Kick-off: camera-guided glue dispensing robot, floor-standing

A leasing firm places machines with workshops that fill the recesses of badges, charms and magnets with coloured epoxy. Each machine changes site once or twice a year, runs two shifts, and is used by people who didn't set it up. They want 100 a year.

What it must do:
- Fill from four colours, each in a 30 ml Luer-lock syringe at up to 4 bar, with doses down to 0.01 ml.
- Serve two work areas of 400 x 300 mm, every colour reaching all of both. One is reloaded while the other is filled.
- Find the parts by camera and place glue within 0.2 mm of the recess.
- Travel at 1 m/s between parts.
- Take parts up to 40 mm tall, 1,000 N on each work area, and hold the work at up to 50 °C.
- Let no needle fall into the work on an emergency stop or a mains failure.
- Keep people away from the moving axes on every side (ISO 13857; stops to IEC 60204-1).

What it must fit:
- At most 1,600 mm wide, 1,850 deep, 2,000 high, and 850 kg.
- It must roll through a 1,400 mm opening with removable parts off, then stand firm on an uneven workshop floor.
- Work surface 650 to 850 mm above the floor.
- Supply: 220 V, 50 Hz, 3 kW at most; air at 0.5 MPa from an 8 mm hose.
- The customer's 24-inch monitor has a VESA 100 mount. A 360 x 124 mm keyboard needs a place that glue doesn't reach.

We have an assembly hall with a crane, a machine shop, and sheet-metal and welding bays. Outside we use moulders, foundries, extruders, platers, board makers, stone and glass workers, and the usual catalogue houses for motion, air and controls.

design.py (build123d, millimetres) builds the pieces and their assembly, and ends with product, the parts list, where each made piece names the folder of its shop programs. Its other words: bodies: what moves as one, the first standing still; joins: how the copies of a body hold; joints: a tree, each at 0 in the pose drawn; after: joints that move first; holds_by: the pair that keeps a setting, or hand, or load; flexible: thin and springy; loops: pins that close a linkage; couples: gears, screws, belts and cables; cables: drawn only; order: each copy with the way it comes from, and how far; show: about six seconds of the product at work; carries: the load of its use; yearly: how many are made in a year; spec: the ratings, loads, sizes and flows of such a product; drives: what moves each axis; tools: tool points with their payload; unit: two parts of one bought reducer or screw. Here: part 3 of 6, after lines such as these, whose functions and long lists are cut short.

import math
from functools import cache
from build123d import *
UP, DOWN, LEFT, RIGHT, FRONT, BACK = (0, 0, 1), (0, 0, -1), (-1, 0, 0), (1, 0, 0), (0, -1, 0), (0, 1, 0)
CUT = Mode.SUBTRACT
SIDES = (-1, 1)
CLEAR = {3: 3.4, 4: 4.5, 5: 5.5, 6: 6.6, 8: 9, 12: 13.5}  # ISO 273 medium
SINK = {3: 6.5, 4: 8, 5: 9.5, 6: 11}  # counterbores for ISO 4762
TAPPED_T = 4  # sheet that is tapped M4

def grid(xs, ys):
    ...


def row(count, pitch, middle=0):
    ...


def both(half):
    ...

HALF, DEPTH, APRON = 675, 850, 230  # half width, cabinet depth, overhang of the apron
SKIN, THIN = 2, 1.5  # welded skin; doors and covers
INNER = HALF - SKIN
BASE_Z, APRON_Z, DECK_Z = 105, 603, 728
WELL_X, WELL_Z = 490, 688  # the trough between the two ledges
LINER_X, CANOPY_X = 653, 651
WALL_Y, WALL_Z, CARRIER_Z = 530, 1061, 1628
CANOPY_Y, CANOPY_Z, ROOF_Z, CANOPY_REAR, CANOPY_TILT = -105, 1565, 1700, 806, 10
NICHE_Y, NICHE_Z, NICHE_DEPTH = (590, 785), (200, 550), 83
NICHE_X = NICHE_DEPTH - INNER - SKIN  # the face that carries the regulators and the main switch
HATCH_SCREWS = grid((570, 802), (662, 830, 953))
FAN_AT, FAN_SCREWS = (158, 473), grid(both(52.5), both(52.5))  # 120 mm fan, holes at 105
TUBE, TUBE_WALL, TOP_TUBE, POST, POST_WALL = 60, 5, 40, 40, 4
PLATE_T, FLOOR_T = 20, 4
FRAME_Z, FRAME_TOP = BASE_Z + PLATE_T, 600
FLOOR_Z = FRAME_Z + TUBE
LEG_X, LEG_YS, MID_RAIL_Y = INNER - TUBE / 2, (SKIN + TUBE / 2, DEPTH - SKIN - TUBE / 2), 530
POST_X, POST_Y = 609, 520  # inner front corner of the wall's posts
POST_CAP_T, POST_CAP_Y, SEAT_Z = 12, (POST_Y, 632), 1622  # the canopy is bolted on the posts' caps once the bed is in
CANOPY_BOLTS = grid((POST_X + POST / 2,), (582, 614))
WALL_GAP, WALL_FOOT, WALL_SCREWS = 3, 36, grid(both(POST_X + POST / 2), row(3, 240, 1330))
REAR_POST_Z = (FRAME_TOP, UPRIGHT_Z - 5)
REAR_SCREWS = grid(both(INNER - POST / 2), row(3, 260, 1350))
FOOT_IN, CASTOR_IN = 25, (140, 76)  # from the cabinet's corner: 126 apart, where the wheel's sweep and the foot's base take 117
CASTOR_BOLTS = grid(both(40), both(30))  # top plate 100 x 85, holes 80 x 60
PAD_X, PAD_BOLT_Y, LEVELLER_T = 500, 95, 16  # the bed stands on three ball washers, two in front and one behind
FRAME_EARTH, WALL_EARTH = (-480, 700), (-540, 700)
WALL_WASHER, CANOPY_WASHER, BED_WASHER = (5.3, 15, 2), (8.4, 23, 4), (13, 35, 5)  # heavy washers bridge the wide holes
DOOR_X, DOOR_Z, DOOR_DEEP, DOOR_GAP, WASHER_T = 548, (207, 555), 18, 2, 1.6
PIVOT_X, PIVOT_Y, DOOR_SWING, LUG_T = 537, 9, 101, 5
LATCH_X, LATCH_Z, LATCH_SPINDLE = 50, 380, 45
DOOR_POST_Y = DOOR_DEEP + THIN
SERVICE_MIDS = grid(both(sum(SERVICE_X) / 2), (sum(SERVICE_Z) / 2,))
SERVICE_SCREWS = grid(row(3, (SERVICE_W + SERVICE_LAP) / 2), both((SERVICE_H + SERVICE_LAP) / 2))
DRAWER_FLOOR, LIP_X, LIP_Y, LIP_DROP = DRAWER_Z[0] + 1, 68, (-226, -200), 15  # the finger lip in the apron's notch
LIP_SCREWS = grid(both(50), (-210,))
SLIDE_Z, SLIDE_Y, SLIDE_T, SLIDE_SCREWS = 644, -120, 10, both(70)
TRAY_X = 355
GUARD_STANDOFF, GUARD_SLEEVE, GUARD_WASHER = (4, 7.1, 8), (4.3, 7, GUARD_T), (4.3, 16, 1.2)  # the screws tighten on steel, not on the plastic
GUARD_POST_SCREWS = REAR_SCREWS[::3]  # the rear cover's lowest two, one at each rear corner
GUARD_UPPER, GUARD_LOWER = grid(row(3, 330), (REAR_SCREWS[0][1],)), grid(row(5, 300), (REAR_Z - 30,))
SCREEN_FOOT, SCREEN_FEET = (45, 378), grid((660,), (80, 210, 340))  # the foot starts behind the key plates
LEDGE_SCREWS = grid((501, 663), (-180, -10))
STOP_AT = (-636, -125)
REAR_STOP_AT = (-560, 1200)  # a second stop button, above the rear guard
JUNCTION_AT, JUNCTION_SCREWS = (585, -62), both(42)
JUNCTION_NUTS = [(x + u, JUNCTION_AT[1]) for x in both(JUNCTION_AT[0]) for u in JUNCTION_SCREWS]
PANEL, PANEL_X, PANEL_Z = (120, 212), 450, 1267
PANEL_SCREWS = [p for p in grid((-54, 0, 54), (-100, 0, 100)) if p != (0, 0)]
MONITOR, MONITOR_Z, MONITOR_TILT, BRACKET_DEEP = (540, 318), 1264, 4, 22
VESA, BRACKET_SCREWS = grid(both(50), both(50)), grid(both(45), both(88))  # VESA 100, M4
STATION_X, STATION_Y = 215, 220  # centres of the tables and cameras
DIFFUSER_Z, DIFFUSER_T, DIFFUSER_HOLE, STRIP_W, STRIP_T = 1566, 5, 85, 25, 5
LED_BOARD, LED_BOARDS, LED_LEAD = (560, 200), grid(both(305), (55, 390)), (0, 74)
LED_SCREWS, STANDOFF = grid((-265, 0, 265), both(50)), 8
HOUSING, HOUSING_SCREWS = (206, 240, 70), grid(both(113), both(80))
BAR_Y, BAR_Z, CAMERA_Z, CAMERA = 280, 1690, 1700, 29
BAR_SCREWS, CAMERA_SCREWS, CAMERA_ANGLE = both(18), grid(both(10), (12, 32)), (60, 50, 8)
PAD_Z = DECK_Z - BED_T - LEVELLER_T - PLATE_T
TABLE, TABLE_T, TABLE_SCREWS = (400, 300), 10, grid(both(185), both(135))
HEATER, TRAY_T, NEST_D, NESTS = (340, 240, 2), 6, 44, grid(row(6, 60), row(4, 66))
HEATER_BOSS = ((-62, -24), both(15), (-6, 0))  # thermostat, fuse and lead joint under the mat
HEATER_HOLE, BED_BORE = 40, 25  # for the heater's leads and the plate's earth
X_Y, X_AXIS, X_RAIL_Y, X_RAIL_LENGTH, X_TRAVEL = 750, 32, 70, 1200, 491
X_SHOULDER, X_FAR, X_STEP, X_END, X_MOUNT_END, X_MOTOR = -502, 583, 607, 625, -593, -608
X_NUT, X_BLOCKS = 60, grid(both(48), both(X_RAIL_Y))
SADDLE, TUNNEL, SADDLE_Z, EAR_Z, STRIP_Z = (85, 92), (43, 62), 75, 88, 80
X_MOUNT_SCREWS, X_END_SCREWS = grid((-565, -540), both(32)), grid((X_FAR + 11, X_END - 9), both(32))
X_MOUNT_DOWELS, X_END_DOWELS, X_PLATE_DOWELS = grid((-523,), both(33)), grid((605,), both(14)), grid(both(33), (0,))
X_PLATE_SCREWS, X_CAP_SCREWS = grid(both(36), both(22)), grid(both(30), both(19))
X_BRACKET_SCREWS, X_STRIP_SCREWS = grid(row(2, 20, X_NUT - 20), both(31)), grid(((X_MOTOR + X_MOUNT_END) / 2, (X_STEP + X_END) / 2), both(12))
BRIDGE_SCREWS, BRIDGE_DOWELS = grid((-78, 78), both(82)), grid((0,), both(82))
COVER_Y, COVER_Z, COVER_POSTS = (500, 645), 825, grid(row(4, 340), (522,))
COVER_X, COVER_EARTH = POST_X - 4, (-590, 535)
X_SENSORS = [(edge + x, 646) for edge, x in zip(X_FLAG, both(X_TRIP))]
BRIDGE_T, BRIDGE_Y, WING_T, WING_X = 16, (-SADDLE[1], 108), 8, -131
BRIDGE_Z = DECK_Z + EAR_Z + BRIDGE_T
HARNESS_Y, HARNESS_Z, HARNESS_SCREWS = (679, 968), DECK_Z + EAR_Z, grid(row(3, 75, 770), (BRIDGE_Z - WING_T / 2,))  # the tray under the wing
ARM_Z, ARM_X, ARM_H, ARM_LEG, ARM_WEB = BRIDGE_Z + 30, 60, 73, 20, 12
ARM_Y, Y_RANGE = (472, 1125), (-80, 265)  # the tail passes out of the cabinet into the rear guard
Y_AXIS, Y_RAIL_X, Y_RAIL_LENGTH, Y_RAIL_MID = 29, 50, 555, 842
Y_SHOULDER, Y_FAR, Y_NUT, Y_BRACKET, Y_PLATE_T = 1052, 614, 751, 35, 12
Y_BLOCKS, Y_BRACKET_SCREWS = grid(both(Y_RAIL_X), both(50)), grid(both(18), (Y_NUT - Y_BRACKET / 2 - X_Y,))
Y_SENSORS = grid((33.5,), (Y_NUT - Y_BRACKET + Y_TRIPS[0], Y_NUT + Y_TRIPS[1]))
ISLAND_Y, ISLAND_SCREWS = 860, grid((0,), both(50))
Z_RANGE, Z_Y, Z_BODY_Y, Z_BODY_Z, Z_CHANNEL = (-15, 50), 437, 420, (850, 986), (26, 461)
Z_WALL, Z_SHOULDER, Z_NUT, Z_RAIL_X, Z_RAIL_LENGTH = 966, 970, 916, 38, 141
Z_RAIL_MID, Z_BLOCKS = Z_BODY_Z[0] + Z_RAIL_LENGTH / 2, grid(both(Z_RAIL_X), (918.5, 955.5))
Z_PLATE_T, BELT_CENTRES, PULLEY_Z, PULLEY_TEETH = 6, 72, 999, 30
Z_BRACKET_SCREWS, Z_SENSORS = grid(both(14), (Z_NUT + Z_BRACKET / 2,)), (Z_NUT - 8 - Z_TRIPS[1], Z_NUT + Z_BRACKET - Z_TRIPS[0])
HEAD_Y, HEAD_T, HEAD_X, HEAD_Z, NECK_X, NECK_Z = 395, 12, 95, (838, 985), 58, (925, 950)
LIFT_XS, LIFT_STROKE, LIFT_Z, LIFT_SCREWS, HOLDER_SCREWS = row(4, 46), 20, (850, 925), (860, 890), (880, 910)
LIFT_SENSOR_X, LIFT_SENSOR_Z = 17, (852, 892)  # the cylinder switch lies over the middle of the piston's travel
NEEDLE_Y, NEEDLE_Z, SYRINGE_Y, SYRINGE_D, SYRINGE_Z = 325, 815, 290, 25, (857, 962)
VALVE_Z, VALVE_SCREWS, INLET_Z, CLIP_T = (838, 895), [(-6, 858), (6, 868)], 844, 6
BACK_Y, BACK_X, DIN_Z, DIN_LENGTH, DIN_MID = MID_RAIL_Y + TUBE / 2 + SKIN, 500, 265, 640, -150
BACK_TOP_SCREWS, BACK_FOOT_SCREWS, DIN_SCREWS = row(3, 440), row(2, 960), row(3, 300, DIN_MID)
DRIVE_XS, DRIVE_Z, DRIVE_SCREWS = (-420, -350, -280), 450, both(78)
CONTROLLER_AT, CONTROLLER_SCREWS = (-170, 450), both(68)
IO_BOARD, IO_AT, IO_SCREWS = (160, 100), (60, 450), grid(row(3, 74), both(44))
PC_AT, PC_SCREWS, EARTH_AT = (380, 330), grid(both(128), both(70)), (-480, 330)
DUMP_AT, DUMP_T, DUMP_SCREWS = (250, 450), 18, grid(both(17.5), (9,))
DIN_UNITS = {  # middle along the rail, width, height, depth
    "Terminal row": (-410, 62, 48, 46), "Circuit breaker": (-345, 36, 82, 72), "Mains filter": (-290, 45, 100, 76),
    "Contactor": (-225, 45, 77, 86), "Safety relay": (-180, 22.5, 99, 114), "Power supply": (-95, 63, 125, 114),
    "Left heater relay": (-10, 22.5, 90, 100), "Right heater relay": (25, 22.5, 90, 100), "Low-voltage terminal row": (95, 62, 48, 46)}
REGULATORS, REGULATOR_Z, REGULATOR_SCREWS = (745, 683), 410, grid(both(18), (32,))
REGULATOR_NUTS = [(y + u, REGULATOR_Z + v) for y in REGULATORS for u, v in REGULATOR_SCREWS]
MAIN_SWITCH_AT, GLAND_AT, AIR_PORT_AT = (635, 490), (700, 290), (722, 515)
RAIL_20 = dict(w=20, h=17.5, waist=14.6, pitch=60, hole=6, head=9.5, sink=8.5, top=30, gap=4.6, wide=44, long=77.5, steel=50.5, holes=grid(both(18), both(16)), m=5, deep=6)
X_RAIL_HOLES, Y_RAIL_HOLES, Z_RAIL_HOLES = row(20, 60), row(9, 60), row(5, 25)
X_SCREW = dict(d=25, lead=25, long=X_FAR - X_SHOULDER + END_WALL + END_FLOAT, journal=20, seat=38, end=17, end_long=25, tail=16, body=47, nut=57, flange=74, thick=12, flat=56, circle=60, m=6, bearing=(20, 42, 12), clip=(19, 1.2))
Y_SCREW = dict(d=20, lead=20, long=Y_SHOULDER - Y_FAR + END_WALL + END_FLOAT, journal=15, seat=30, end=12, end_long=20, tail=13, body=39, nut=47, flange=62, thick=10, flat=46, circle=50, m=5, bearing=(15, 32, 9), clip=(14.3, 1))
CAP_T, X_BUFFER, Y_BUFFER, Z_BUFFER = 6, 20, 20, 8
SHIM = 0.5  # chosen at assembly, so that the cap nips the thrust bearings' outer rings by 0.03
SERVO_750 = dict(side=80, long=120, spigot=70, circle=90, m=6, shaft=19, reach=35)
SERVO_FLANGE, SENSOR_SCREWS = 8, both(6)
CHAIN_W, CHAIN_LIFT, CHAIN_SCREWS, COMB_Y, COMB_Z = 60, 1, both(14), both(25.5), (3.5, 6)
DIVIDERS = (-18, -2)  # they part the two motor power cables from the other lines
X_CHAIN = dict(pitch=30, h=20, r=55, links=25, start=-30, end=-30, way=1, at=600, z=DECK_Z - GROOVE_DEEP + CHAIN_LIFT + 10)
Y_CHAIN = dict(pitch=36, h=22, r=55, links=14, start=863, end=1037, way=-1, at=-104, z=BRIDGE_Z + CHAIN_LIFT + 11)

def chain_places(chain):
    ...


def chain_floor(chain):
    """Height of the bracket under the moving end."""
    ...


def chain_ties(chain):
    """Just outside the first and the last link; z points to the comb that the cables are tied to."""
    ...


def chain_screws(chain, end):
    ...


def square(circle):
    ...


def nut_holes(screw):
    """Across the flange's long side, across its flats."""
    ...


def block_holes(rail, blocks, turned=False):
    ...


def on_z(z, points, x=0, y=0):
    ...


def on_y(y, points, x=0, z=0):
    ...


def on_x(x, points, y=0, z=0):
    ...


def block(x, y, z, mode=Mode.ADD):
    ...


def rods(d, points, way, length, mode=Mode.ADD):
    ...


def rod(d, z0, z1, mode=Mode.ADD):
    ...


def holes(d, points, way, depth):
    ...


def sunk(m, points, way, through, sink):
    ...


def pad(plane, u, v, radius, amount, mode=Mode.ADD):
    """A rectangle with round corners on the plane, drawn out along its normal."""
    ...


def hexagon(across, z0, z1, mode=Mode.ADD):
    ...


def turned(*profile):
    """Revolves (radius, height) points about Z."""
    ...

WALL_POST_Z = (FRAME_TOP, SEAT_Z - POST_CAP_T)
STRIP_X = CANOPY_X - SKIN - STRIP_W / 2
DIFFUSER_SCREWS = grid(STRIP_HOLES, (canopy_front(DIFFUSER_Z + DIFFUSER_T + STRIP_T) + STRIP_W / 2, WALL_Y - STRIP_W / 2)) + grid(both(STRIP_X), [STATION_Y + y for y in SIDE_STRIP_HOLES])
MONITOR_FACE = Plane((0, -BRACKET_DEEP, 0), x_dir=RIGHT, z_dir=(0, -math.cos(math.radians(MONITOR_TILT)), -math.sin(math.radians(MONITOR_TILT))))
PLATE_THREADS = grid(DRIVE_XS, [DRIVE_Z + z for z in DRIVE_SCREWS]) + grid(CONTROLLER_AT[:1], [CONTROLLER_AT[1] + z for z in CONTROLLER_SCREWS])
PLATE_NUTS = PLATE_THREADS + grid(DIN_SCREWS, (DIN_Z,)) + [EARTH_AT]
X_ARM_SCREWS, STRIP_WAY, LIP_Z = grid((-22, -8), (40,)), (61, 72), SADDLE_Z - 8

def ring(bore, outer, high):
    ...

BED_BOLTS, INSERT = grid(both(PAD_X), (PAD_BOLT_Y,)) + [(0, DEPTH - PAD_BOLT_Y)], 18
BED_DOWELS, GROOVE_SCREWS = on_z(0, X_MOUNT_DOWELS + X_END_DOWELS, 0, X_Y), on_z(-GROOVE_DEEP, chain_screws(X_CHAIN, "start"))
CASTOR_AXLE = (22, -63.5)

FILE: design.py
# ---------------------------------------------------------------- bought: guides and drives
def rail_bar(rail, length, play, mode):
    w, n, h = rail["w"] / 2 + play, rail["waist"] / 2 + play, rail["h"]
    half = [(w, -play), (w, h * 0.45), (n, h * 0.58), (n, h * 0.68), (w, h * 0.8), (w, h * 0.95 + play), (w - h * 0.05, h + play)]
    with BuildSketch(Plane.YZ) as section:
        Polygon(*half, *[(-y, z) for y, z in half[::-1]], align=None)
    extrude(section.sketch, amount=length / 2, both=True, mode=mode)


def profile_rail(rail, length, places):
    with BuildPart() as part:
        rail_bar(rail, length, 0, Mode.ADD)
        with Locations(*on_z(rail["h"], grid(places, (0,)))):
            CounterBoreHole(rail["hole"] / 2, rail["head"] / 2, rail["sink"])
    return part.part


def guide_block(rail):
    with BuildPart() as part:
        block(both(rail["steel"] / 2), both(rail["wide"] / 2), (rail["gap"], rail["top"]))
        block(both(rail["long"] / 2), both(rail["wide"] / 2 - 0.6), (rail["gap"], rail["top"] - 1))
        rail_bar(rail, rail["long"], 0.1, CUT)
        holes(rail["m"], on_z(rail["top"], rail["holes"]), DOWN, rail["deep"])
    return part.part


def ball_screw(screw):
    """The fixed bearings' shoulder is z = 0; the ball thread is drawn at its major diameter"""
    with BuildPart() as part:
        rod(screw["d"], 0, screw["long"])
        rod(screw["journal"], -screw["seat"], screw["long"] + screw["tail"])
        rod(screw["end"], -screw["seat"] - screw["end_long"], 0)
        ends = part.edges().filter_by(GeomType.CIRCLE).sort_by(Axis.Z)
        chamfer([ends[0], ends[-1]], 0.5)
        if screw["tail"]:  # circlip groove
            with BuildSketch(Plane.XY.offset(screw["long"] + screw["bearing"][2])):
                Circle(screw["journal"])
                Circle(screw["clip"][0] / 2, mode=CUT)
            extrude(amount=screw["clip"][1] + 0.1, mode=CUT)
    return part.part


def ball_nut(screw):
    """The flange seats on z = 0."""
    with BuildPart() as part:
        rod(screw["flange"], -screw["thick"], 0)
        block(both(screw["flange"]), both(screw["flat"] / 2), (-screw["thick"], 0), Mode.INTERSECT)
        rod(screw["body"], 0, screw["nut"] - screw["thick"])
        chamfer(part.edges().filter_by(GeomType.CIRCLE).sort_by(Axis.Z)[-1], 0.8)
        rod(screw["d"], -screw["thick"], screw["nut"], CUT)
        holes(CLEAR[screw["m"]], on_z(0, nut_holes(screw)), DOWN, screw["thick"])
    return part.part


def inner_ring(screw):
    d, outer, wide = screw["bearing"]
    return ring(d, d + 0.32 * (outer - d), wide)


def outer_ring(screw):
    d, outer, wide = screw["bearing"]
    with BuildPart() as part:
        rod(outer, 0, wide)
        rod(d + 0.32 * (outer - d) + 0.2, 0, wide, CUT)
        for z in (0, wide - 0.4):  # the seals stand back from the ring's faces
            rod(outer - 0.24 * (outer - d), z, z + 0.4, CUT)
    return part.part


def shim(screw, bore):
    return ring(bore, screw["bearing"][1] - 0.2, SHIM)


def lock_nut(screw):
    d, outer, wide = screw["bearing"]
    high = screw["seat"] - 2 * wide - 1
    with BuildPart() as part:
        rod(d + 0.32 * (outer - d), 0, 5)
        hexagon(d + 0.4 * (outer - d), 5, high)
        rod(d, 0, high, CUT)
    return part.part


def circlip(screw):
    groove, thick = screw["clip"]
    with BuildPart() as part:
        with BuildSketch():
            with Locations((0, 0.5)):
                Circle(groove / 2 + 2)
            with Locations((0, -groove / 2 - 1)):
                RectangleRounded(11, 5, 1)
            Circle(groove / 2, mode=CUT)
            Rectangle(3.4, groove, align=(Align.CENTER, Align.MAX), mode=CUT)
            with Locations(*grid(both(3.6), (-groove / 2 - 1.4,))):
                Circle(0.9, mode=CUT)
        extrude(amount=thick)
    return part.part


def coupling(outer, length, screw, servo):
    """Two slit clamp hubs, and a spacer between two disc packs; the screw's end is at z = 0."""
    with BuildPart() as part:
        rod(outer, 0, length / 2 - 7)
        rod(outer - 5, 0, length)
        rod(outer, length / 2 - 4, length / 2 + 4)
        rod(outer, length / 2 + 7, length)
        rod(screw["end"], 0, length / 2, CUT)
        rod(servo["shaft"], length / 2, length, CUT)
        for z in (0, length - 12):
            block((0, outer), both(0.6), (z, z + 12), CUT)
            holes(6.5, [(outer / 2 - 5.5, 6, z + 6)], BACK, outer)
    return part.part


def servo_leads(servo):
    """Where the power and the encoder lead leave their plugs, toward the flange."""
    return [(servo["side"] / 2 + 6, -12, -62), (servo["side"] / 2 + 6, 12, 24 - servo["long"])]


def servo_motor(servo):
    """The flange's face is z = 0."""
    half, long = servo["side"] / 2, servo["long"]
    with BuildPart() as part:
        pad(Plane.XY, both(half), both(half), 4, 26 - long)
        pad(Plane.XY.offset(26 - long), both(half), both(half - 4), 6, -26)
        for sx, sy in grid(SIDES, SIDES):
            corner = servo["circle"] / 2 / math.sqrt(2) - 6
            block((sx * corner, sx * half), (sy * corner, sy * half), (-long, -SERVO_FLANGE), CUT)
        rod(servo["spigot"] - 0.02, 0, 3)
        for x, y, z in servo_leads(servo):
            block((half, x + 6), (y - 6, y + 6), (z - 18, z))
        holes(CLEAR[servo["m"]], on_z(0, square(servo["circle"])), DOWN, SERVO_FLANGE)
        rod(servo["shaft"] + 0.1, -30, 3, CUT)
        rod(servo["spigot"] - 8, -long + 34, -20, CUT)
    return part.part


def servo_rotor(servo):
    with BuildPart() as part:
        rod(servo["shaft"], -30, servo["reach"])
        chamfer(part.edges().sort_by(Axis.Z)[-1], 0.5)
        rod(servo["spigot"] - 9, -servo["long"] + 34.1, -20.1)
    return part.part


BELT_R, BELT_Z = PULLEY_TEETH * 3 / (2 * math.pi), 13.85  # HTD 3M: pitch radius, middle of the teeth


def pulley(bore):
    """The teeth are drawn as their pitch band"""
    with BuildPart() as part:
        rod(24, 0, 7.5)
        rod(32, 7.5, 8.7)
        rod(2 * BELT_R - 0.76, 8.7, 19)
        rod(32, 19, 20.2)
        rod(bore, 0, 20.2, CUT)
        holes(4, [(12, 0, 3.75)], LEFT, 12)
    return part.part


def make_z_belt():
    with BuildPart() as part:
        with BuildSketch(Plane.XY.offset(-4.5)):
            with Locations((0, BELT_CENTRES / 2)):
                SlotCenterToCenter(BELT_CENTRES, 2 * BELT_R + 1.6, rotation=90)
                SlotCenterToCenter(BELT_CENTRES, 2 * BELT_R - 0.76, rotation=90, mode=CUT)
            with Locations(*grid(both(BELT_R - 0.5), row(18, 3, BELT_CENTRES / 2))):
                Circle(0.95)
        extrude(amount=9)
    return part.part


def make_sensor():
    with BuildPart() as part:
        block(both(14), both(6), (0, 8))
        sunk(3, on_z(8, grid(SENSOR_SCREWS, (0,))), DOWN, 8, 3.5)
    return part.part


def chain_link(chain, end=0):
    """Eyes at x = 0, pins one pitch on; +z is the inside of the bend. The first (-1) and last (1) link are brackets with a comb for the cable tie."""
    p, h, w = chain["pitch"], chain["h"] / 2, CHAIN_W / 2
    with BuildPart() as part:
        for s in SIDES:
            with BuildSketch(Plane.XZ.offset(s * w)):
                Rectangle(p - h - 0.5, 2 * h, align=(Align.MIN, Align.CENTER))
                Circle(h)
                Circle(3.1, mode=CUT)
            extrude(amount=-s * 2)
            with BuildSketch(Plane.XZ.offset(s * (w - 2.2))):
                with Locations((p, 0)):
                    Rectangle(p - h - 0.5, 2 * h, align=(Align.MAX, Align.CENTER))
                    Circle(h)
            extrude(amount=-s * 2)
            block((h + 0.5, p - h - 0.5), (s * w, s * (w - 3)), both(h))
            rods(6, [(p, s * w, 0)], (0, -s, 0), 3)
            if not end:
                block((p / 2 - 4.5, p / 2 + 4.5), both(w), (s * h, s * (h - 2)))
        if not end:
            for y in DIVIDERS:
                block((p / 2 - 4.5, p / 2 + 4.5), (y - 0.5, y + 0.5), both(h - 2))
        else:
            x = p / 2 + end * p / 6
            block((x - 6, x + 6), both(w - 2.2), (end * (h + CHAIN_LIFT), end * (h - 2)))
            block((x + 4.5 * end, x + 6 * end), COMB_Y, (end * COMB_Z[0], end * h))
            block((x + 6 * end, p / 2 + end * (p / 2 + h + 9)), COMB_Y, [end * z for z in COMB_Z])
            holes(CLEAR[4], on_z(end * (h - 2), grid((x,), CHAIN_SCREWS)), (0, 0, end), 2 + CHAIN_LIFT)
    return part.part


# ---------------------------------------------------------------- bought: head; the origin is on the needle's axis
SLIDE_FACE, SLIDE_BACK = 42, HEAD_Y - NEEDLE_Y
RESTRICTORS = [(-6, 58, LIFT_Z[1] + 24), (6, 58, LIFT_Z[1] + 24)]
VALVE_PORT, CAP_TOP = (-15, 0, 905), SYRINGE_Z[1] + 26


def make_air_slide():
    low, top = LIFT_Z
    with BuildPart() as part:
        block(both(21), (SLIDE_FACE, SLIDE_BACK), LIFT_Z)
        block(both(4), (SLIDE_FACE - 6, SLIDE_FACE), LIFT_Z)
        block(both(6), (SLIDE_FACE - 7, SLIDE_FACE - 4), LIFT_Z)
        holes(16, [(11, 56, low + 8)], UP, LIFT_STROKE + 8)
        holes(6.1, [(11, 56, low)], UP, 8)
        holes(8.1, [(11, 56, low + LIFT_STROKE + 10)], UP, 19)  # the end lock, whose spring pin is left out
        holes(CLEAR[4], on_y(SLIDE_BACK, grid((0,), LIFT_SCREWS)), FRONT, 40)
        holes(SINK[4], on_y(SLIDE_BACK - 21, grid((0,), LIFT_SCREWS)), FRONT, 20)
        rods(7, RESTRICTORS, DOWN, 24)
        rods(10, [(x, y, z - 5) for x, y, z in RESTRICTORS], DOWN, 10)
        block(row(2, 4, LIFT_SENSOR_X), (SLIDE_FACE, SLIDE_FACE + 3), LIFT_Z, CUT)  # the switch's slot
    return part.part


def make_lift_sensor():
    """A cylinder switch with two outputs, up and down."""
    with BuildPart() as part:
        block(row(2, 4, LIFT_SENSOR_X), (SLIDE_FACE - 3, SLIDE_FACE + 3), LIFT_SENSOR_Z)
    return part.part


def make_air_slide_table():
    low, top = LIFT_Z
    with BuildPart() as part:
        block(both(13), (30, SLIDE_FACE - 0.5), (low - 8, top))
        block(both(4.1), (SLIDE_FACE - 6, SLIDE_FACE), (low, top), CUT)
        block(both(6.1), (SLIDE_FACE - 7.1, SLIDE_FACE - 3.9), (low, top), CUT)
        block((-13, 19), (30, 64), (low - 8, low))
        rods(6, [(11, 56, low)], UP, LIFT_STROKE + 9)
        rods(15.9, [(11, 56, low + LIFT_STROKE + 8)], UP, 7.9)
        rods(5, [(11, 56, low + LIFT_STROKE + 15)], UP, 9)  # the neck that the end lock catches
        rods(8, [(11, 56, low + LIFT_STROKE + 23.5)], UP, 4.5)
        holes(4, on_y(30, grid((0,), HOLDER_SCREWS)), BACK, 5)
        holes(SINK[4], on_y(30, grid((0,), LIFT_SCREWS)), BACK, 6)
    return part.part


def make_valve():
    """Air-opened needle valve with its stroke screw on top."""
    low, top = VALVE_Z
    with BuildPart() as part:
        block(both(10), both(10), VALVE_Z)
        rod(15, top, top + 42)
        rod(7, top + 42, top + 48)
        rod(13, top + 48, top + 60)
        rod(11, low - 6, low)
        rod(4, low - 11, low - 6)
        rods(7, [(-10, 0, top - 12)], LEFT, 8)
        block((-18.5, -14), both(3.5), (top - 15.5, top - 8.5))
        rods(7, [(VALVE_PORT[0] - 2.5, 0, top - 12)], UP, VALVE_PORT[2] - top + 12)
        holes(5, [(0, -10, INLET_Z)], BACK, 6)
        holes(2, [(0, -10, INLET_Z)], BACK, 11)
        rod(2, low - 11, INLET_Z + 1, CUT)
        sunk(3, on_y(-10, VALVE_SCREWS), BACK, 20, 5)
    return part.part


def make_needle():
    """Luer hub, ISO 80369-7; its 6 % cone is drawn straight"""
    hub = VALVE_Z[0] - 6.5
    with BuildPart() as part:
        turned((0.25, NEEDLE_Z), (0.45, NEEDLE_Z), (0.45, hub - 9), (2.5, hub - 7), (3.5, hub), (2, hub), (2, hub - 5), (0.25, hub - 6))
    return part.part


def make_feed_elbow():
    y = SYRINGE_Y - NEEDLE_Y
    with BuildPart() as part:
        rods(5, [(0, -5, INLET_Z)], FRONT, 6)
        rods(8, [(0, -10, INLET_Z)], FRONT, -y - 10)
        rods(10, [(0, y, INLET_Z - 7)], UP, 13)
        holes(2, [(0, -5, INLET_Z)], FRONT, -y - 5)
        holes(4, [(0, y, INLET_Z + 6)], DOWN, 7)  # Luer socket
    return part.part


def make_syringe():
    """A 30 ml barrel with a Luer tip, on its own axis."""
    (low, top), r = SYRINGE_Z, SYRINGE_D / 2
    with BuildPart() as part:
        turned((1, INLET_Z + 1.5), (2, INLET_Z + 1.5), (2, INLET_Z + 6), (4.5, INLET_Z + 6), (4.5, low - 3), (r, low + 2), (r, top), (r - 1.3, top), (r - 1.3, low + 3), (1, low - 3))
        pad(Plane.XY.offset(top - 2), both(18), both(r + 0.5), 9, 2)
        rod(SYRINGE_D - 2.6, top - 2, top, CUT)
    return part.part


def make_air_cap():
    """A quarter turn brings its claws under the barrel's ears; they carry the 158 N of 0.4 MPa."""
    top = SYRINGE_Z[1]
    with BuildPart() as part:
        pad(Plane.XY.offset(top), both(21.5), both(SYRINGE_D / 2 + 1), 12, 5)
        for s in SIDES:
            block((s * 19, s * 21.5), both(6), (top - 2, top + 5))
            block((s * 14.5, s * 21.5), both(6), (top - 4.5, top - 2))
        rod(SYRINGE_D - 2.6, top - 9, top)
        hexagon(10, top + 5, top + 14)
        rod(9, top + 14, CAP_TOP)
        rod(2.5, top - 9, CAP_TOP, CUT)
    return part.part


def make_y_fitting():
    with BuildPart() as part:
        rod(10.5, 2, 20)
        rods(10.5, on_z(4, grid(both(5.5), (0,))), DOWN, 20)
        block(both(5.5), both(4.5), (-8, 6))
    return part.part


ISLAND_PORTS = grid(row(6, 11), (8, 18))


def make_valve_island():
    with BuildPart() as part:
        block(both(38), both(57), (0, 5))
        block(both(38), (-42, 42), (5, 24))
        for x in row(7, 9.5):
            block((x - 0.4, x + 0.4), (-34, 20), (20, 24), CUT)
        rods(7, on_y(-42, ISLAND_PORTS), FRONT, 3)
        holes(CLEAR[4], on_z(0, ISLAND_SCREWS), UP, 5)
    return part.part


# ---------------------------------------------------------------- bought: vision, controls and supply
def make_camera():
    with BuildPart() as part:
        block(both(CAMERA / 2), both(CAMERA / 2), (0, 42))
        block(both(7), both(8), (42, 60))
        rod(25.4, 0, 5, CUT)  # C-mount
        holes(3, on_y(CAMERA / 2, CAMERA_SCREWS), FRONT, 5)
    return part.part


def make_lens():
    with BuildPart() as part:
        turned((9, 4), (12.7, 4), (12.7, 0), (14, 0), (14, -14), (17, -14), (17, -26), (16, -26), (16, -30), (17, -30), (17, -48), (13, -48), (13, -43), (14, -43), (14, -39), (13, -39), (9, -14))
    return part.part


def make_lens_glass():
    """The front element; those behind it are left out"""
    with BuildPart() as part:
        with BuildSketch(Plane.XZ):
            with BuildLine():
                Polyline((0, -45), (0, -39), (14, -39), (14, -43), (13, -43))
                RadiusArc((13, -43), (0, -45), 43.25)
            make_face()
        revolve(axis=Axis.Z)
    return part.part


def make_monitor():
    """The VESA face is z = 0; the screen looks along +z."""
    w, h = MONITOR[0] / 2, MONITOR[1] / 2
    with BuildPart() as part:
        pad(Plane.XY, both(190), (-h + 10, 80), 20, 16)
        pad(Plane.XY.offset(16), both(w), both(h), 3, 12)
        block(both(w - 5), (13 - h, h - 5), (27.4, 28), CUT)
        pad(Plane.XY.offset(17), (155, 239), (-h - 19, 4 - h), 4, 10)
        rods(7, on_z(27, grid(row(5, 14, 197), (-h - 10,))), UP, 0.8)
        holes(4, on_z(0, VESA), UP, 9)
    return part.part


def make_heater_controller():
    with BuildPart() as part:
        pad(Plane.XY, both(24), both(12), 1.5, 5)
        block(both(20), both(8), (4.5, 5), CUT)
        block(both(22.4), both(11), (-85, 0))
        block(both(10), both(11.6), (-THIN - 3, -THIN))
    return part.part


def panel_unit(m, bezel, high, deep):
    """A round device on the panel's face z = 0, with a threaded barrel behind."""
    rod(bezel, 0, high)
    rod(m, -deep, 0)


def make_push_button():
    with BuildPart() as part:
        panel_unit(16, 18, 1.8, 30)
        chamfer(part.edges().sort_by(Axis.Z)[-1], 0.8)
        rod(13, 1.3, 1.8, CUT)
        rod(12, 1.3, 2.2)
    return part.part


def make_pilot_lamp():
    with BuildPart() as part:
        panel_unit(16, 19, 8, 30)
        fillet(part.edges().sort_by(Axis.Z)[-1], 4)
    return part.part


def make_dimmer():
    with BuildPart() as part:
        panel_unit(16, 26, 3, 30)
        rod(21, 3, 18)
        chamfer(part.edges().sort_by(Axis.Z)[-1], 1.5)
        block(both(0.6), (2, 11), (17.4, 18), CUT)
    return part.part


def make_stop_button():
    with BuildPart() as part:
        panel_unit(22, 28, 20, 48)
        rod(32, 20, 33)
        fillet(part.edges().sort_by(Axis.Z)[-1], 6)
    return part.part


def make_stop_guard():
    """Two wings with padlock eyes shield the mushroom."""
    with BuildPart() as part:
        turned((11.2, 0), (27, 0), (24, 50), (21, 50), (23, 2), (11.2, 2))
        with BuildSketch(Plane.XZ) as wing:
            Polygon((-30, 0), (30, 0), (30, 18), (20, 26), (13, 50), (-13, 50), (-20, 26), (-30, 18), align=None)
            fillet(wing.vertices().group_by(Axis.Y)[-1], 9)
            with Locations((0, 30)):
                Circle(5, mode=CUT)
        extrude(amount=30, both=True, mode=Mode.INTERSECT)
    return part.part


def make_main_switch():
    with BuildPart() as part:
        panel_unit(22, 28, 3, 55)
        pad(Plane.XY, both(24), both(24), 4, 6)
        rod(36, 6, 14)
        pad(Plane.XY.offset(14), both(5), both(22), 3, 14)
    return part.part


def make_gland():
    with BuildPart() as part:
        rod(20, -10, 0)
        hexagon(24, 0, 5)
        rod(20, 5, 10)
        hexagon(22, 10, 24)
        rod(10.2, -10, 24, CUT)
    return part.part


def make_mains_plug():
    with BuildPart() as part:
        pad(Plane.XY, (0, 45), both(19), 8, 24)
        for y, z in ((-8, 8), (8, 8), (0, 17)):
            block((45, 63), (y - 3, y + 3), (z - 0.8, z + 0.8))
    return part.part


ELBOW = (25, 20, 22)  # where a regulator's fittings end


def regulator(bowl, outlets):
    """Its bracket lies on z = 0 and the knob points along +y. Air comes in from below at -x, and leaves at +x, upward (1) or downward (-1)."""
    with BuildPart() as part:
        block(both(24), (10, 40), (0, 2))
        block(both(20), both(19), (2, 42))
        rods(28, [(0, 19, 26)], BACK, 5)
        rods(24, [(0, 24, 26)], BACK, 28)
        rods(32, [(0, -19, 22)], FRONT, bowl)
        rods(8, [(0, -19 - bowl, 22)], FRONT, 10)
        rods(12, [(0, 0, 42)], UP, 8)
        rods(40, [(0, 0, 50)], UP, 20)
        x, y, z = ELBOW
        for side, way in [(-1, -1)] + [(1, way) for way in outlets]:
            block((side * 20, side * (x + 5.5)), both(5.5), (z - 5.5, z + 5.5))
            rods(9, [(side * x, 0, z)], (0, way, 0), y)
        holes(CLEAR[4], on_z(0, REGULATOR_SCREWS), UP, 2)
    return part.part


DUMP_PORTS = {"in": (-8, -30, 9), "out": (0, 30, 9), "plug": (47, 38, 9)}

def make_dump_valve():
    """It lies on z = 0 with its coil at +x; without current it vents its outlet through the silencer."""
    with BuildPart() as part:
        block((-27, 34), both(13.5), (0, DUMP_T))
        block((34, 60), (-13.5, DUMP_PORTS["plug"][1]), (0.5, DUMP_T - 0.5))
        rods(11, [DUMP_PORTS["in"], (8, -28, 9)], BACK, 20)
        rods(11, [DUMP_PORTS["out"]], FRONT, 20)
        holes(CLEAR[3], on_z(0, DUMP_SCREWS), UP, DUMP_T)
    return part.part


def cased_unit(w, h, deep, lugs, sockets, earth=False):
    """A unit with a back plate on z = 0, louvres in its sides, and keyed sockets and an earth screw in front."""
    with BuildPart() as part:
        block(both(w / 2), both(h / 2), (0, deep))
        block(both(w / 2), (lugs[0] - 6, lugs[1] + 6), (0, 3))
        holes(CLEAR[4], on_z(0, grid((0,), lugs)), UP, 3)
        for s, y in grid(SIDES, row(7, 14)):
            block((s * w / 2, s * (w / 2 - 1.5)), (y - 2, y + 2), (0.2 * deep, 0.8 * deep), CUT)
        for y in sockets:
            block(both(9), (y - 11, y + 11), (deep, deep + 10))
        if earth:
            rods(8, [(0, DRIVE_EARTH, deep)], UP, 4)
    return part.part


DRIVE_DEEP, DRIVE_SOCKETS, CONTROLLER_DEEP, CONTROLLER_SOCKETS = 140, (48, 16, -16, -48), 40, (39, 13, -13, -39)
DRIVE_EARTH = -65


def make_din_rail():
    """EN 60715 top hat, 35 x 7.5."""
    with BuildPart() as part:
        block(both(DIN_LENGTH / 2), both(13.5), (0, 7.5))
        block(both(DIN_LENGTH / 2), both(17.5), (6.5, 7.5))
        block(both(DIN_LENGTH / 2), both(12.5), (1, 7.5), CUT)
        holes(CLEAR[4], on_z(0, grid(DIN_SCREWS, (0,)), -DIN_MID), UP, 1)
    return part.part


def din_unit(name):
    """A device that hooks behind the lips of the top-hat rail."""
    x, w, h, deep = DIN_UNITS[name]
    with BuildPart() as part:
        block(both(w / 2), both(h / 2), (3, deep - 12))
        block(both(w / 2), both(h / 2 - 14), (3, deep))
        block(both(w / 2), both(17.5), (6.5, 7.5), CUT)
        block(both(w / 2), both(16.9), (3, 7.5), CUT)
        holes(5, on_z(deep - 12, grid(row(int(w // 9), 8), both(h / 2 - 7))), DOWN, 3)
    return part.part


def make_computer():
    with BuildPart() as part:
        block(both(118), both(95), (0, 70))
        block(both(136), both(85), (0, 2))
        for x in row(15, 14):
            block((x - 4, x + 4), both(95), (58, 70), CUT)
        holes(CLEAR[4], on_z(0, PC_SCREWS), UP, 2)
    return part.part


def make_junction():
    with BuildPart() as part:
        block(both(35), both(12), (0, 26))
        block(both(48), both(8), (0, 3))
        holes(CLEAR[4], on_z(0, grid(JUNCTION_SCREWS, (0,))), UP, 3)
    return part.part


def make_heater():
    with BuildPart() as part:
        pad(Plane.XY, both(HEATER[0] / 2), both(HEATER[1] / 2), 10, HEATER[2])
        block(*HEATER_BOSS)
        rod(HEATER_HOLE, 0, HEATER[2], CUT)
    return part.part


def make_earth_tag():
    with BuildPart() as part:
        rod(9, 0, 1)
        block((0, 16), both(2.5), (0, 1))
        block((9, 18), both(2.5), (0, 5))
        rod(4.3, 0, 1, CUT)
    return part.part


# ---------------------------------------------------------------- where the copies stand
def at(origin, z=UP, x=None):
    return Location(Plane(origin, x_dir=x or (BACK if abs(z[0]) > 0.9 else RIGHT), z_dir=z))


def each(points, z=UP, x=None):
    return [at(p, z, x) for p in points]


def moved(x=0, y=0, z=0):
    return [Location((x, y, z))]


def within(frames, places):
    return [frame * place for frame in frames for place in places]


def outward(x, points, x_dir=None):
    """On both flanks of something 2 x wide, facing out."""
    return [at(p, (s, 0, 0), x_dir) for s in SIDES for p in on_x(s * x, points)]


def on_plate(points, lift=0):
    """Upright on the electrical plate, facing the rear."""
    return each(on_y(BACK_Y + lift, points), BACK, LEFT)


def left_and_right(z, thick):
    """A flat piece drawn on the right, with its underside at z; the left one is turned over."""
    return [Location((0, 0, z + thick), (0, 180, 0)), Location((0, 0, z))]


def bearings(frame, screw):
    return within([frame], each([(0, 0, -k * screw["bearing"][2]) for k in (1, 2)]))


FRONT_AND_REAR = [Location(), Location((0, DEPTH, 0), (0, 0, 180))]
SERVICE_AT = each(on_y(DEPTH, SERVICE_MIDS), BACK, LEFT)
CORNERS = [(sx, sy, sx * HALF, (sy + 1) * DEPTH / 2) for sy in SIDES for sx in SIDES]
FEET = [(x - sx * FOOT_IN, y - sy * FOOT_IN) for sx, sy, x, y in CORNERS]
CASTORS = [(x - sx * CASTOR_IN[0], y - sy * CASTOR_IN[1]) for sx, sy, x, y in CORNERS]
FORKS = [Location((x, y, BASE_Z), (0, 0, swivel)) for (x, y), swivel in zip(CASTORS, (45, 65, 20, 160))]
PIVOTS = [(s * PIVOT_X, PIVOT_Y) for s in SIDES]
STATIONS = grid(both(STATION_X), (STATION_Y,))
LATCH_AT = at((LATCH_X, 0, LATCH_Z), FRONT)
SLIDES = [Location((s * (TRAY_X + SLIDE_T), SLIDE_Y, SLIDE_Z), (0, 90 - 90 * s, 0)) for s in SIDES]
KEY_Z, PLATE_FACE = DECK_Z + THIN, WALL_Y - THIN
PANELS = each([(s * PANEL_X, WALL_Y, PANEL_Z) for s in SIDES], FRONT)
MONITOR_AT = Location((0, WALL_Y, MONITOR_Z)) * Location(MONITOR_FACE)
LED_Z = CARRIER_Z + SKIN - STANDOFF
LED_AT = each(on_z(LED_Z, LED_BOARDS), DOWN)
CAMERAS = each(on_z(CAMERA_Z, STATIONS))
X_BASE, X_LINE = Location((0, X_Y, DECK_Z)), DECK_Z + X_AXIS
X_FRAME, X_NUT_AT = at((X_SHOULDER, X_Y, X_LINE), RIGHT), at((X_NUT, X_Y, X_LINE), LEFT)
X_SERVO_AT, X_PLATE_AT = at((X_MOTOR, X_Y, X_LINE), RIGHT, FRONT), at((X_MOUNT_END, X_Y, X_LINE), LEFT, FRONT)
X_RAILS = within([X_BASE], each(on_z(0, grid((0,), both(X_RAIL_Y)))))
X_SENSOR_AT = each(on_z(DECK_Z, X_SENSORS))
Y_LINE, ARM_TOP = ARM_Z + Y_AXIS, ARM_Z + ARM_H
Y_FRAME, Y_NUT_AT = at((0, Y_SHOULDER, Y_LINE), FRONT), at((0, Y_NUT, Y_LINE), FRONT, UP)
Y_SERVO_AT, Y_PLATE_AT = at((0, ARM_Y[1] + Y_PLATE_T, Y_LINE), FRONT, DOWN), at((0, ARM_Y[1], Y_LINE), BACK, LEFT)
Y_RAILS = each(on_z(ARM_Z, grid(both(Y_RAIL_X), (Y_RAIL_MID,))), DOWN, BACK)
Y_SENSOR_AT = each(on_z(ARM_TOP - ARM_WEB, Y_SENSORS), DOWN, BACK)
Z_FRAME, Z_NUT_AT = at((0, Z_Y, Z_SHOULDER), DOWN), at((0, Z_Y, Z_NUT))
Z_SERVO_AT = at((0, Z_Y + BELT_CENTRES, Z_BODY_Z[1]), UP, BACK)
Z_RAILS = each(on_y(Z_BODY_Y, grid(both(Z_RAIL_X), (Z_RAIL_MID,))), FRONT, UP)
Z_SENSOR_AT = each(on_y(Z_CHANNEL[1], grid((0,), Z_SENSORS)), FRONT)
LIFTS, SYRINGES = each(on_z(0, grid(LIFT_XS, (NEEDLE_Y,)))), each(on_z(0, grid(LIFT_XS, (SYRINGE_Y,))))
X_LINKS, Y_LINKS = chain_places(X_CHAIN), chain_places(Y_CHAIN)
IO_BOARD_AT, DUMP_VALVE_AT = on_plate([IO_AT], STANDOFF - SKIN)[0], on_plate([DUMP_AT])[0]
REGULATOR_AT = each(on_x(NICHE_X, grid(REGULATORS, (REGULATOR_Z,))), LEFT, FRONT)
FANS = [at((s * INNER, *FAN_AT), (-s, 0, 0)) for s in SIDES]
EARTHS = (on_plate([EARTH_AT]) + moved(*FRAME_EARTH, FLOOR_Z + FLOOR_T) + each(on_z(DECK_Z + TABLE_T, STATIONS) + [(*COVER_EARTH, COVER_Z - SKIN)], DOWN)
          + moved(*WALL_EARTH, WALL_Z + SKIN))
STOPS = moved(*STOP_AT, KEY_Z) + each(on_y(DEPTH + THIN, [REAR_STOP_AT]), BACK, LEFT)
BED_FEET, CANOPY_HOLES = each(on_z(PAD_Z, BED_BOLTS), DOWN), each([(s * x, y, SEAT_Z - POST_CAP_T) for s in SIDES for x, y in CANOPY_BOLTS], DOWN)
WALL_HOLES = each(on_y(POST_Y + POST + SKIN, WALL_SCREWS), BACK)
HOUSINGS, KEY_SCREWS = each(on_z(ROOF_Z, STATIONS)), [(s * x, y) for s in SIDES for x, y in LEDGE_SCREWS]
SCREEN_FEET_AT = [(s * x, y) for s in SIDES for x, y in SCREEN_FEET]
GUARD_STANDOFF_AT = each(on_y(DEPTH - SKIN, GUARD_LOWER) + on_y(DEPTH, GUARD_UPPER), BACK)
GUARD_SLEEVE_AT = each(on_y(DEPTH + THIN, GUARD_POST_SCREWS), BACK)
GUARD_SEATS, GUARD_POST_SEATS = within(GUARD_STANDOFF_AT, moved(z=GUARD_STANDOFF[2])), within(GUARD_SLEEVE_AT, moved(z=GUARD_SLEEVE[2]))
PLUG_AT = (-430, DEPTH + 60, 0)

AT = {
    "Leg": each(on_z((FRAME_Z + FRAME_TOP - TOP_TUBE) / 2, grid(both(LEG_X), LEG_YS)), BACK, UP),
    "Bottom rail": each(on_z(FRAME_Z + TUBE / 2, grid((0,), LEG_YS))),
    "Bottom side rail": each(on_z(FRAME_Z + TUBE / 2, grid((-LEG_X, LEG_X, 0), (DEPTH / 2,))), UP, BACK),
    "Top side rail": each(on_z(FRAME_TOP - TOP_TUBE / 2, grid(both(LEG_X), (DEPTH / 2,))), UP, BACK),
    "Top rail": each(on_z(FRAME_TOP - TOP_TUBE / 2, grid((0,), LEG_YS))),
    "Plate rail": moved(0, MID_RAIL_Y, FRAME_TOP - TOP_TUBE / 2),
    "Wall post": each(on_z(sum(WALL_POST_Z) / 2, grid(both(POST_X + POST / 2), (POST_Y + POST / 2,))), BACK, UP),
    "Post cap": left_and_right(SEAT_Z - POST_CAP_T, POST_CAP_T),
    "Rear post": [at((INNER - POST / 2, DEPTH - SKIN - POST / 2, sum(REAR_POST_Z) / 2), BACK, UP)],
    "Rear bar": moved(-INNER, DEPTH - SKIN),
    "Corner plate": [at((x, y, BASE_Z if sx == sy else FRAME_Z), (0, 0, sx * sy), (-sx, 0, 0)) for sx, sy, x, y in CORNERS],
    "Bed pad": each(on_z(PAD_Z, grid(both(PAD_X), (0,)))) + within(FRONT_AND_REAR[1:], moved(z=PAD_Z)),
    "Floor": moved(z=FLOOR_Z),
    "Door post": moved(y=DOOR_POST_Y),
    "Hinge lug": each(on_z(DOOR_Z[0] - LUG_T, PIVOTS) + on_z(DOOR_Z[1], PIVOTS)),
    "Left side": moved(x=-HALF),
    "Right side": moved(x=HALF),
    "Front panel": moved(),
    "Rear panel": FRONT_AND_REAR[1:],
    "Niche": [at((NICHE_X + SKIN, sum(NICHE_Y) / 2, sum(NICHE_Z) / 2), LEFT, FRONT)],
    "Apron": moved(),
    "Apron floor": moved(z=APRON_Z),
    "Drawer web": moved(x=-TRAY_X - SLIDE_T - SKIN) + moved(x=TRAY_X + SLIDE_T),
    "Trough stay": moved(),
    "Trough": moved(z=WELL_Z),
    "Trough plate": moved(z=WELL_Z),
    "Ledge": left_and_right(DECK_Z - SKIN, SKIN),
    "Left liner": moved(x=-LINER_X),
    "Right liner": moved(x=LINER_X),
    "Monitor wall": moved(y=WALL_Y),
    "Wall washer": WALL_HOLES,
    "Wall screw": within(WALL_HOLES, moved(z=WALL_WASHER[2])),
    "Canopy": moved(),
    "Canopy foot": left_and_right(SEAT_Z, POST_CAP_T),
    "Canopy washer": CANOPY_HOLES,
    "Canopy screw": within(CANOPY_HOLES, moved(z=CANOPY_WASHER[2])),
    "Roof": moved(z=ROOF_Z - SKIN),
    "Light carrier": moved(z=CARRIER_Z),
    "Camera bar": moved(0, BAR_Y, BAR_Z - POST / 2),
    "Long strip": each(on_z(DIFFUSER_Z + DIFFUSER_T, [(0, y) for x, y in DIFFUSER_SCREWS[:2]])),
    "Short strip": each(on_z(DIFFUSER_Z + DIFFUSER_T, grid(both(STRIP_X), (STATION_Y,))), UP, BACK),
    "Hatch nut": [at(p, (-s, 0, 0)) for s in SIDES for p in on_x(s * INNER, HATCH_SCREWS)],
    "Service cover nut": within(SERVICE_AT, each(on_z(-SKIN, SERVICE_SCREWS), DOWN)),
    "Regulator nut": each(on_x(NICHE_X + SKIN, REGULATOR_NUTS), RIGHT),
    "Junction nut": each(on_z(APRON_Z, JUNCTION_NUTS), DOWN),
    "Key plate nut": each(on_z(DECK_Z - SKIN, KEY_SCREWS), DOWN),
    "Panel nut": within(PANELS, each(on_z(-SKIN, PANEL_SCREWS), DOWN)),
    "Housing nut": within(HOUSINGS, each(on_z(-SKIN, HOUSING_SCREWS), DOWN)),
    "Plate nut": each(on_y(BACK_Y - SKIN, PLATE_NUTS), FRONT),
    "Dump valve nut": each(on_y(BACK_Y - SKIN, DUMP_SCREWS, *DUMP_AT), FRONT),
    "Rear cover nut": each(on_y(DEPTH - SKIN, [p for p in REAR_SCREWS if p[0] < 0]), FRONT),
    "Earth nut": within(EARTHS[4:], [at((0, 0, -SKIN), DOWN)]),
    "Lip nut": each(on_z(DRAWER_FLOOR + THIN, LIP_SCREWS)),
    "Foot": each(on_z(0, FEET)),
    "Foot pad": each(on_z(0, FEET)),
    "Foot nut": each(on_z(BASE_Z - 10, FEET)),
    "Castor plate": each(on_z(BASE_Z, CASTORS)),
    "Castor fork": FORKS,
    "Castor wheel": FORKS,
    "Castor axle": within(FORKS, each(on_y(27, [CASTOR_AXLE]), BACK)),
    "Castor axle nut": within(FORKS, each(on_y(-27, [CASTOR_AXLE]), FRONT)),
    "Castor screw": within(each(on_z(BASE_Z - 4, CASTORS)), each(on_z(0, CASTOR_BOLTS), DOWN)),
    "Electrical plate": moved(y=BACK_Y),
    "Plate top screw": on_plate(grid(BACK_TOP_SCREWS, (FRAME_TOP - TOP_TUBE / 2,))),
    "Plate foot screw": each(on_z(FLOOR_Z + FLOOR_T + SKIN, grid(BACK_FOOT_SCREWS, (BACK_Y + 16,)))),
    "X servo drive": on_plate([(DRIVE_XS[0], DRIVE_Z)]),
    "Y servo drive": on_plate([(DRIVE_XS[1], DRIVE_Z)]),
    "Z servo drive": on_plate([(DRIVE_XS[2], DRIVE_Z)]),
    "Motion controller": on_plate([CONTROLLER_AT]),
    "Drive screw": on_plate(PLATE_THREADS, 3),
    "Dump valve": [DUMP_VALVE_AT],
    "Dump valve screw": within([DUMP_VALVE_AT], each(on_z(DUMP_T, DUMP_SCREWS))),
    "IO board": [IO_BOARD_AT],
    "IO standoff": within([IO_BOARD_AT], each(on_z(-STANDOFF, IO_SCREWS))),
    "IO screw": within([IO_BOARD_AT], each(on_z(1.6, IO_SCREWS))),
    "DIN rail": on_plate([(DIN_MID, DIN_Z)]),
    "DIN rail screw": on_plate(grid(DIN_SCREWS, (DIN_Z,)), 1),
    **{name: on_plate([(unit[0], DIN_Z)]) for name, unit in DIN_UNITS.items()},
    "Earth tag": EARTHS,
    "Earth washer": within(EARTHS, moved(z=1)),
    "Earth screw": within(EARTHS, moved(z=1.5)),
    "Computer": moved(*PC_AT, FLOOR_Z + FLOOR_T),
    "Computer screw": each(on_z(FLOOR_Z + FLOOR_T + 2, PC_SCREWS, *PC_AT)),
    "Fan": FANS,
    "Fan guard": outward(HALF, [FAN_AT]),
    "Fan screw": [at(p, (s, 0, 0)) for s in SIDES for p in on_x(s * (HALF + 6), FAN_SCREWS, *FAN_AT)],
    "Filter regulator": REGULATOR_AT[:1],
    "Syringe regulator": REGULATOR_AT[1:],
    "Regulator screw": within(REGULATOR_AT, each(on_z(2, REGULATOR_SCREWS))),
    "Main switch": [at((NICHE_X, *MAIN_SWITCH_AT), LEFT)],
    "Main switch nut": within([at((NICHE_X, *MAIN_SWITCH_AT), LEFT)], moved(z=-SKIN - 3)),
    "Gland": [at((NICHE_X, *GLAND_AT), LEFT)],
    "Gland nut": within([at((NICHE_X, *GLAND_AT), LEFT)], moved(z=-SKIN - 3)),
    "Mains plug": moved(*PLUG_AT),
    "Junction": each(on_z(APRON_Z + SKIN, grid(both(JUNCTION_AT[0]), JUNCTION_AT[1:]))),
    "Junction screw": each(on_z(APRON_Z + SKIN + 3, JUNCTION_NUTS)),
    "Bed": moved(z=DECK_Z),
    "Bed leveller": each(on_z(PAD_Z + PLATE_T, BED_BOLTS)),
    "Bed washer": BED_FEET,
    "Bed bolt": within(BED_FEET, moved(z=BED_WASHER[2])),
    "Bed dowel": within(moved(z=DECK_Z - 8), each(BED_DOWELS[::2])),
    "Bed diamond pin": within(moved(z=DECK_Z - 8), each(BED_DOWELS[1::2], UP, FRONT)),
    "X rail": X_RAILS,
    "X guide block": within([X_BASE], each(on_z(0, X_BLOCKS))),
    "X rail screw": within(X_RAILS, each(on_z(RAIL_20["h"] - RAIL_20["sink"], grid(X_RAIL_HOLES, (0,))))),
    "X ball screw": [X_FRAME],
    "X ball nut": [X_NUT_AT],
    "X nut screw": within([X_NUT_AT], each(on_z(-X_SCREW["thick"], nut_holes(X_SCREW)), DOWN)),
    "X thrust bearing inner ring": bearings(X_FRAME, X_SCREW),
    "X floating bearing inner ring": within([X_FRAME], moved(z=X_SCREW["long"])),
    "X thrust bearing outer ring": bearings(X_FRAME, X_SCREW),
    "X floating bearing outer ring": within([X_FRAME], moved(z=X_SCREW["long"])),
    "X bearing shim": within([X_FRAME], moved(z=-2 * X_SCREW["bearing"][2] - SHIM)),
    "X lock nut": [X_FRAME * at((0, 0, -2 * X_SCREW["bearing"][2]), DOWN)],
    "X circlip": within([X_FRAME], moved(z=X_SCREW["long"] + X_SCREW["bearing"][2])),
    "X servo": [X_SERVO_AT],
    "X servo rotor": [X_SERVO_AT],
    "X limit sensor": X_SENSOR_AT,
    "X sensor screw": within(X_SENSOR_AT, each(on_z(4.5, grid(SENSOR_SCREWS, (0,))))),
    "X mount": [X_BASE],
    "X end block": [X_BASE],
    "X mount screw": within([X_BASE], each(on_z(38, X_MOUNT_SCREWS + X_END_SCREWS))),
    "X bearing cap": [X_FRAME],
    "X cap screw": within([X_FRAME], each(on_z(CAP_T, X_CAP_SCREWS))),
    "X buffer": within([X_FRAME], moved(z=CAP_T) + moved(z=X_FAR - X_SHOULDER - X_BUFFER)),
    "X nut bracket": moved(X_NUT, X_Y, X_LINE),
    "X coupling": [X_FRAME * at((0, 0, -X_SCREW["seat"] - 2), DOWN)],
    "X motor plate": [X_PLATE_AT],
    "X plate dowel": within([X_PLATE_AT], each(on_z(-10, X_PLATE_DOWELS[:1]))),
    "X plate diamond pin": within([X_PLATE_AT], each(on_z(-10, X_PLATE_DOWELS[1:]), UP, LEFT)),
    "X plate screw": within([X_PLATE_AT], each(on_z(5.5, X_PLATE_SCREWS))),
    "X motor screw": within([X_SERVO_AT], each(on_z(-SERVO_FLANGE, square(SERVO_750["circle"])), DOWN)),
    "Saddle": [X_BASE],
    "X block screw": within([X_BASE], each(on_z(RAIL_20["top"] + 25, block_holes(RAIL_20, X_BLOCKS)))),
    "X bracket screw": within([X_BASE], each(on_z(SADDLE_Z - 7.5, X_BRACKET_SCREWS))),
    "Saddle dowel": within([X_BASE], each(on_z(EAR_Z - 9, BRIDGE_DOWELS[:1]))),
    "Saddle diamond pin": within([X_BASE], each(on_z(EAR_Z - 8, BRIDGE_DOWELS[1:]), UP, FRONT)),
    "X chain arm": [X_BASE],
    "X chain arm screw": within([X_BASE], each(on_y(-SADDLE[1] - TAPPED_T, X_ARM_SCREWS), FRONT)),
    "X chain anchor": X_LINKS[:1],
    "X chain link": X_LINKS[1:-1],
    "X chain end": X_LINKS[-1:],
    "X anchor screw": each(on_z(X_CHAIN["z"] - X_CHAIN["h"] / 2 + 2, chain_screws(X_CHAIN, "start"))),
    "X chain end screw": each(on_z(chain_floor(X_CHAIN) + CHAIN_LIFT + 2, chain_screws(X_CHAIN, "end"))),
    "X anchor tie": chain_ties(X_CHAIN)[:1],
    "X end tie": chain_ties(X_CHAIN)[1:],
    "X cover strip": moved(0, X_Y, DECK_Z + STRIP_Z),
    "X strip screw": within([X_BASE], each(on_z(STRIP_Z + THIN, X_STRIP_SCREWS))),
    "Cover post": each(on_z(DECK_Z, COVER_POSTS)),
    "X cover": moved(z=DECK_Z),
    "X cover screw": each(on_z(COVER_Z, COVER_POSTS)),
    "Bridge": moved(0, X_Y, BRIDGE_Z - BRIDGE_T),
    "Bridge screw": each(on_z(BRIDGE_Z - 6, BRIDGE_SCREWS, 0, X_Y)),
    "Harness tray": moved(),
    "Harness tray screw": each(on_x(WING_X - THIN, HARNESS_SCREWS), LEFT),
    "Arm": moved(z=ARM_Z),
    "Y rail": Y_RAILS,
    "Y guide block": each(on_z(ARM_Z, Y_BLOCKS, 0, X_Y), DOWN, BACK),
    "Y rail screw": within(Y_RAILS, each(on_z(RAIL_20["h"] - RAIL_20["sink"], grid(Y_RAIL_HOLES, (0,))))),
    "Y ball screw": [Y_FRAME],
    "Y ball nut": [Y_NUT_AT],
    "Y nut screw": within([Y_NUT_AT], each(on_z(-Y_SCREW["thick"], nut_holes(Y_SCREW)), DOWN)),
    "Y thrust bearing inner ring": bearings(Y_FRAME, Y_SCREW),
    "Y floating bearing inner ring": within([Y_FRAME], moved(z=Y_SCREW["long"])),
    "Y thrust bearing outer ring": bearings(Y_FRAME, Y_SCREW),
    "Y floating bearing outer ring": within([Y_FRAME], moved(z=Y_SCREW["long"])),
    "Y bearing shim": within([Y_FRAME], moved(z=-2 * Y_SCREW["bearing"][2] - SHIM)),
    "Y lock nut": [Y_FRAME * at((0, 0, -2 * Y_SCREW["bearing"][2]), DOWN)],
    "Y circlip": within([Y_FRAME], moved(z=Y_SCREW["long"] + Y_SCREW["bearing"][2])),
    "Y servo": [Y_SERVO_AT],
    "Y servo rotor": [Y_SERVO_AT],
    "Y limit sensor": Y_SENSOR_AT,
    "Y sensor screw": within(Y_SENSOR_AT, each(on_z(4.5, grid(SENSOR_SCREWS, (0,))))),
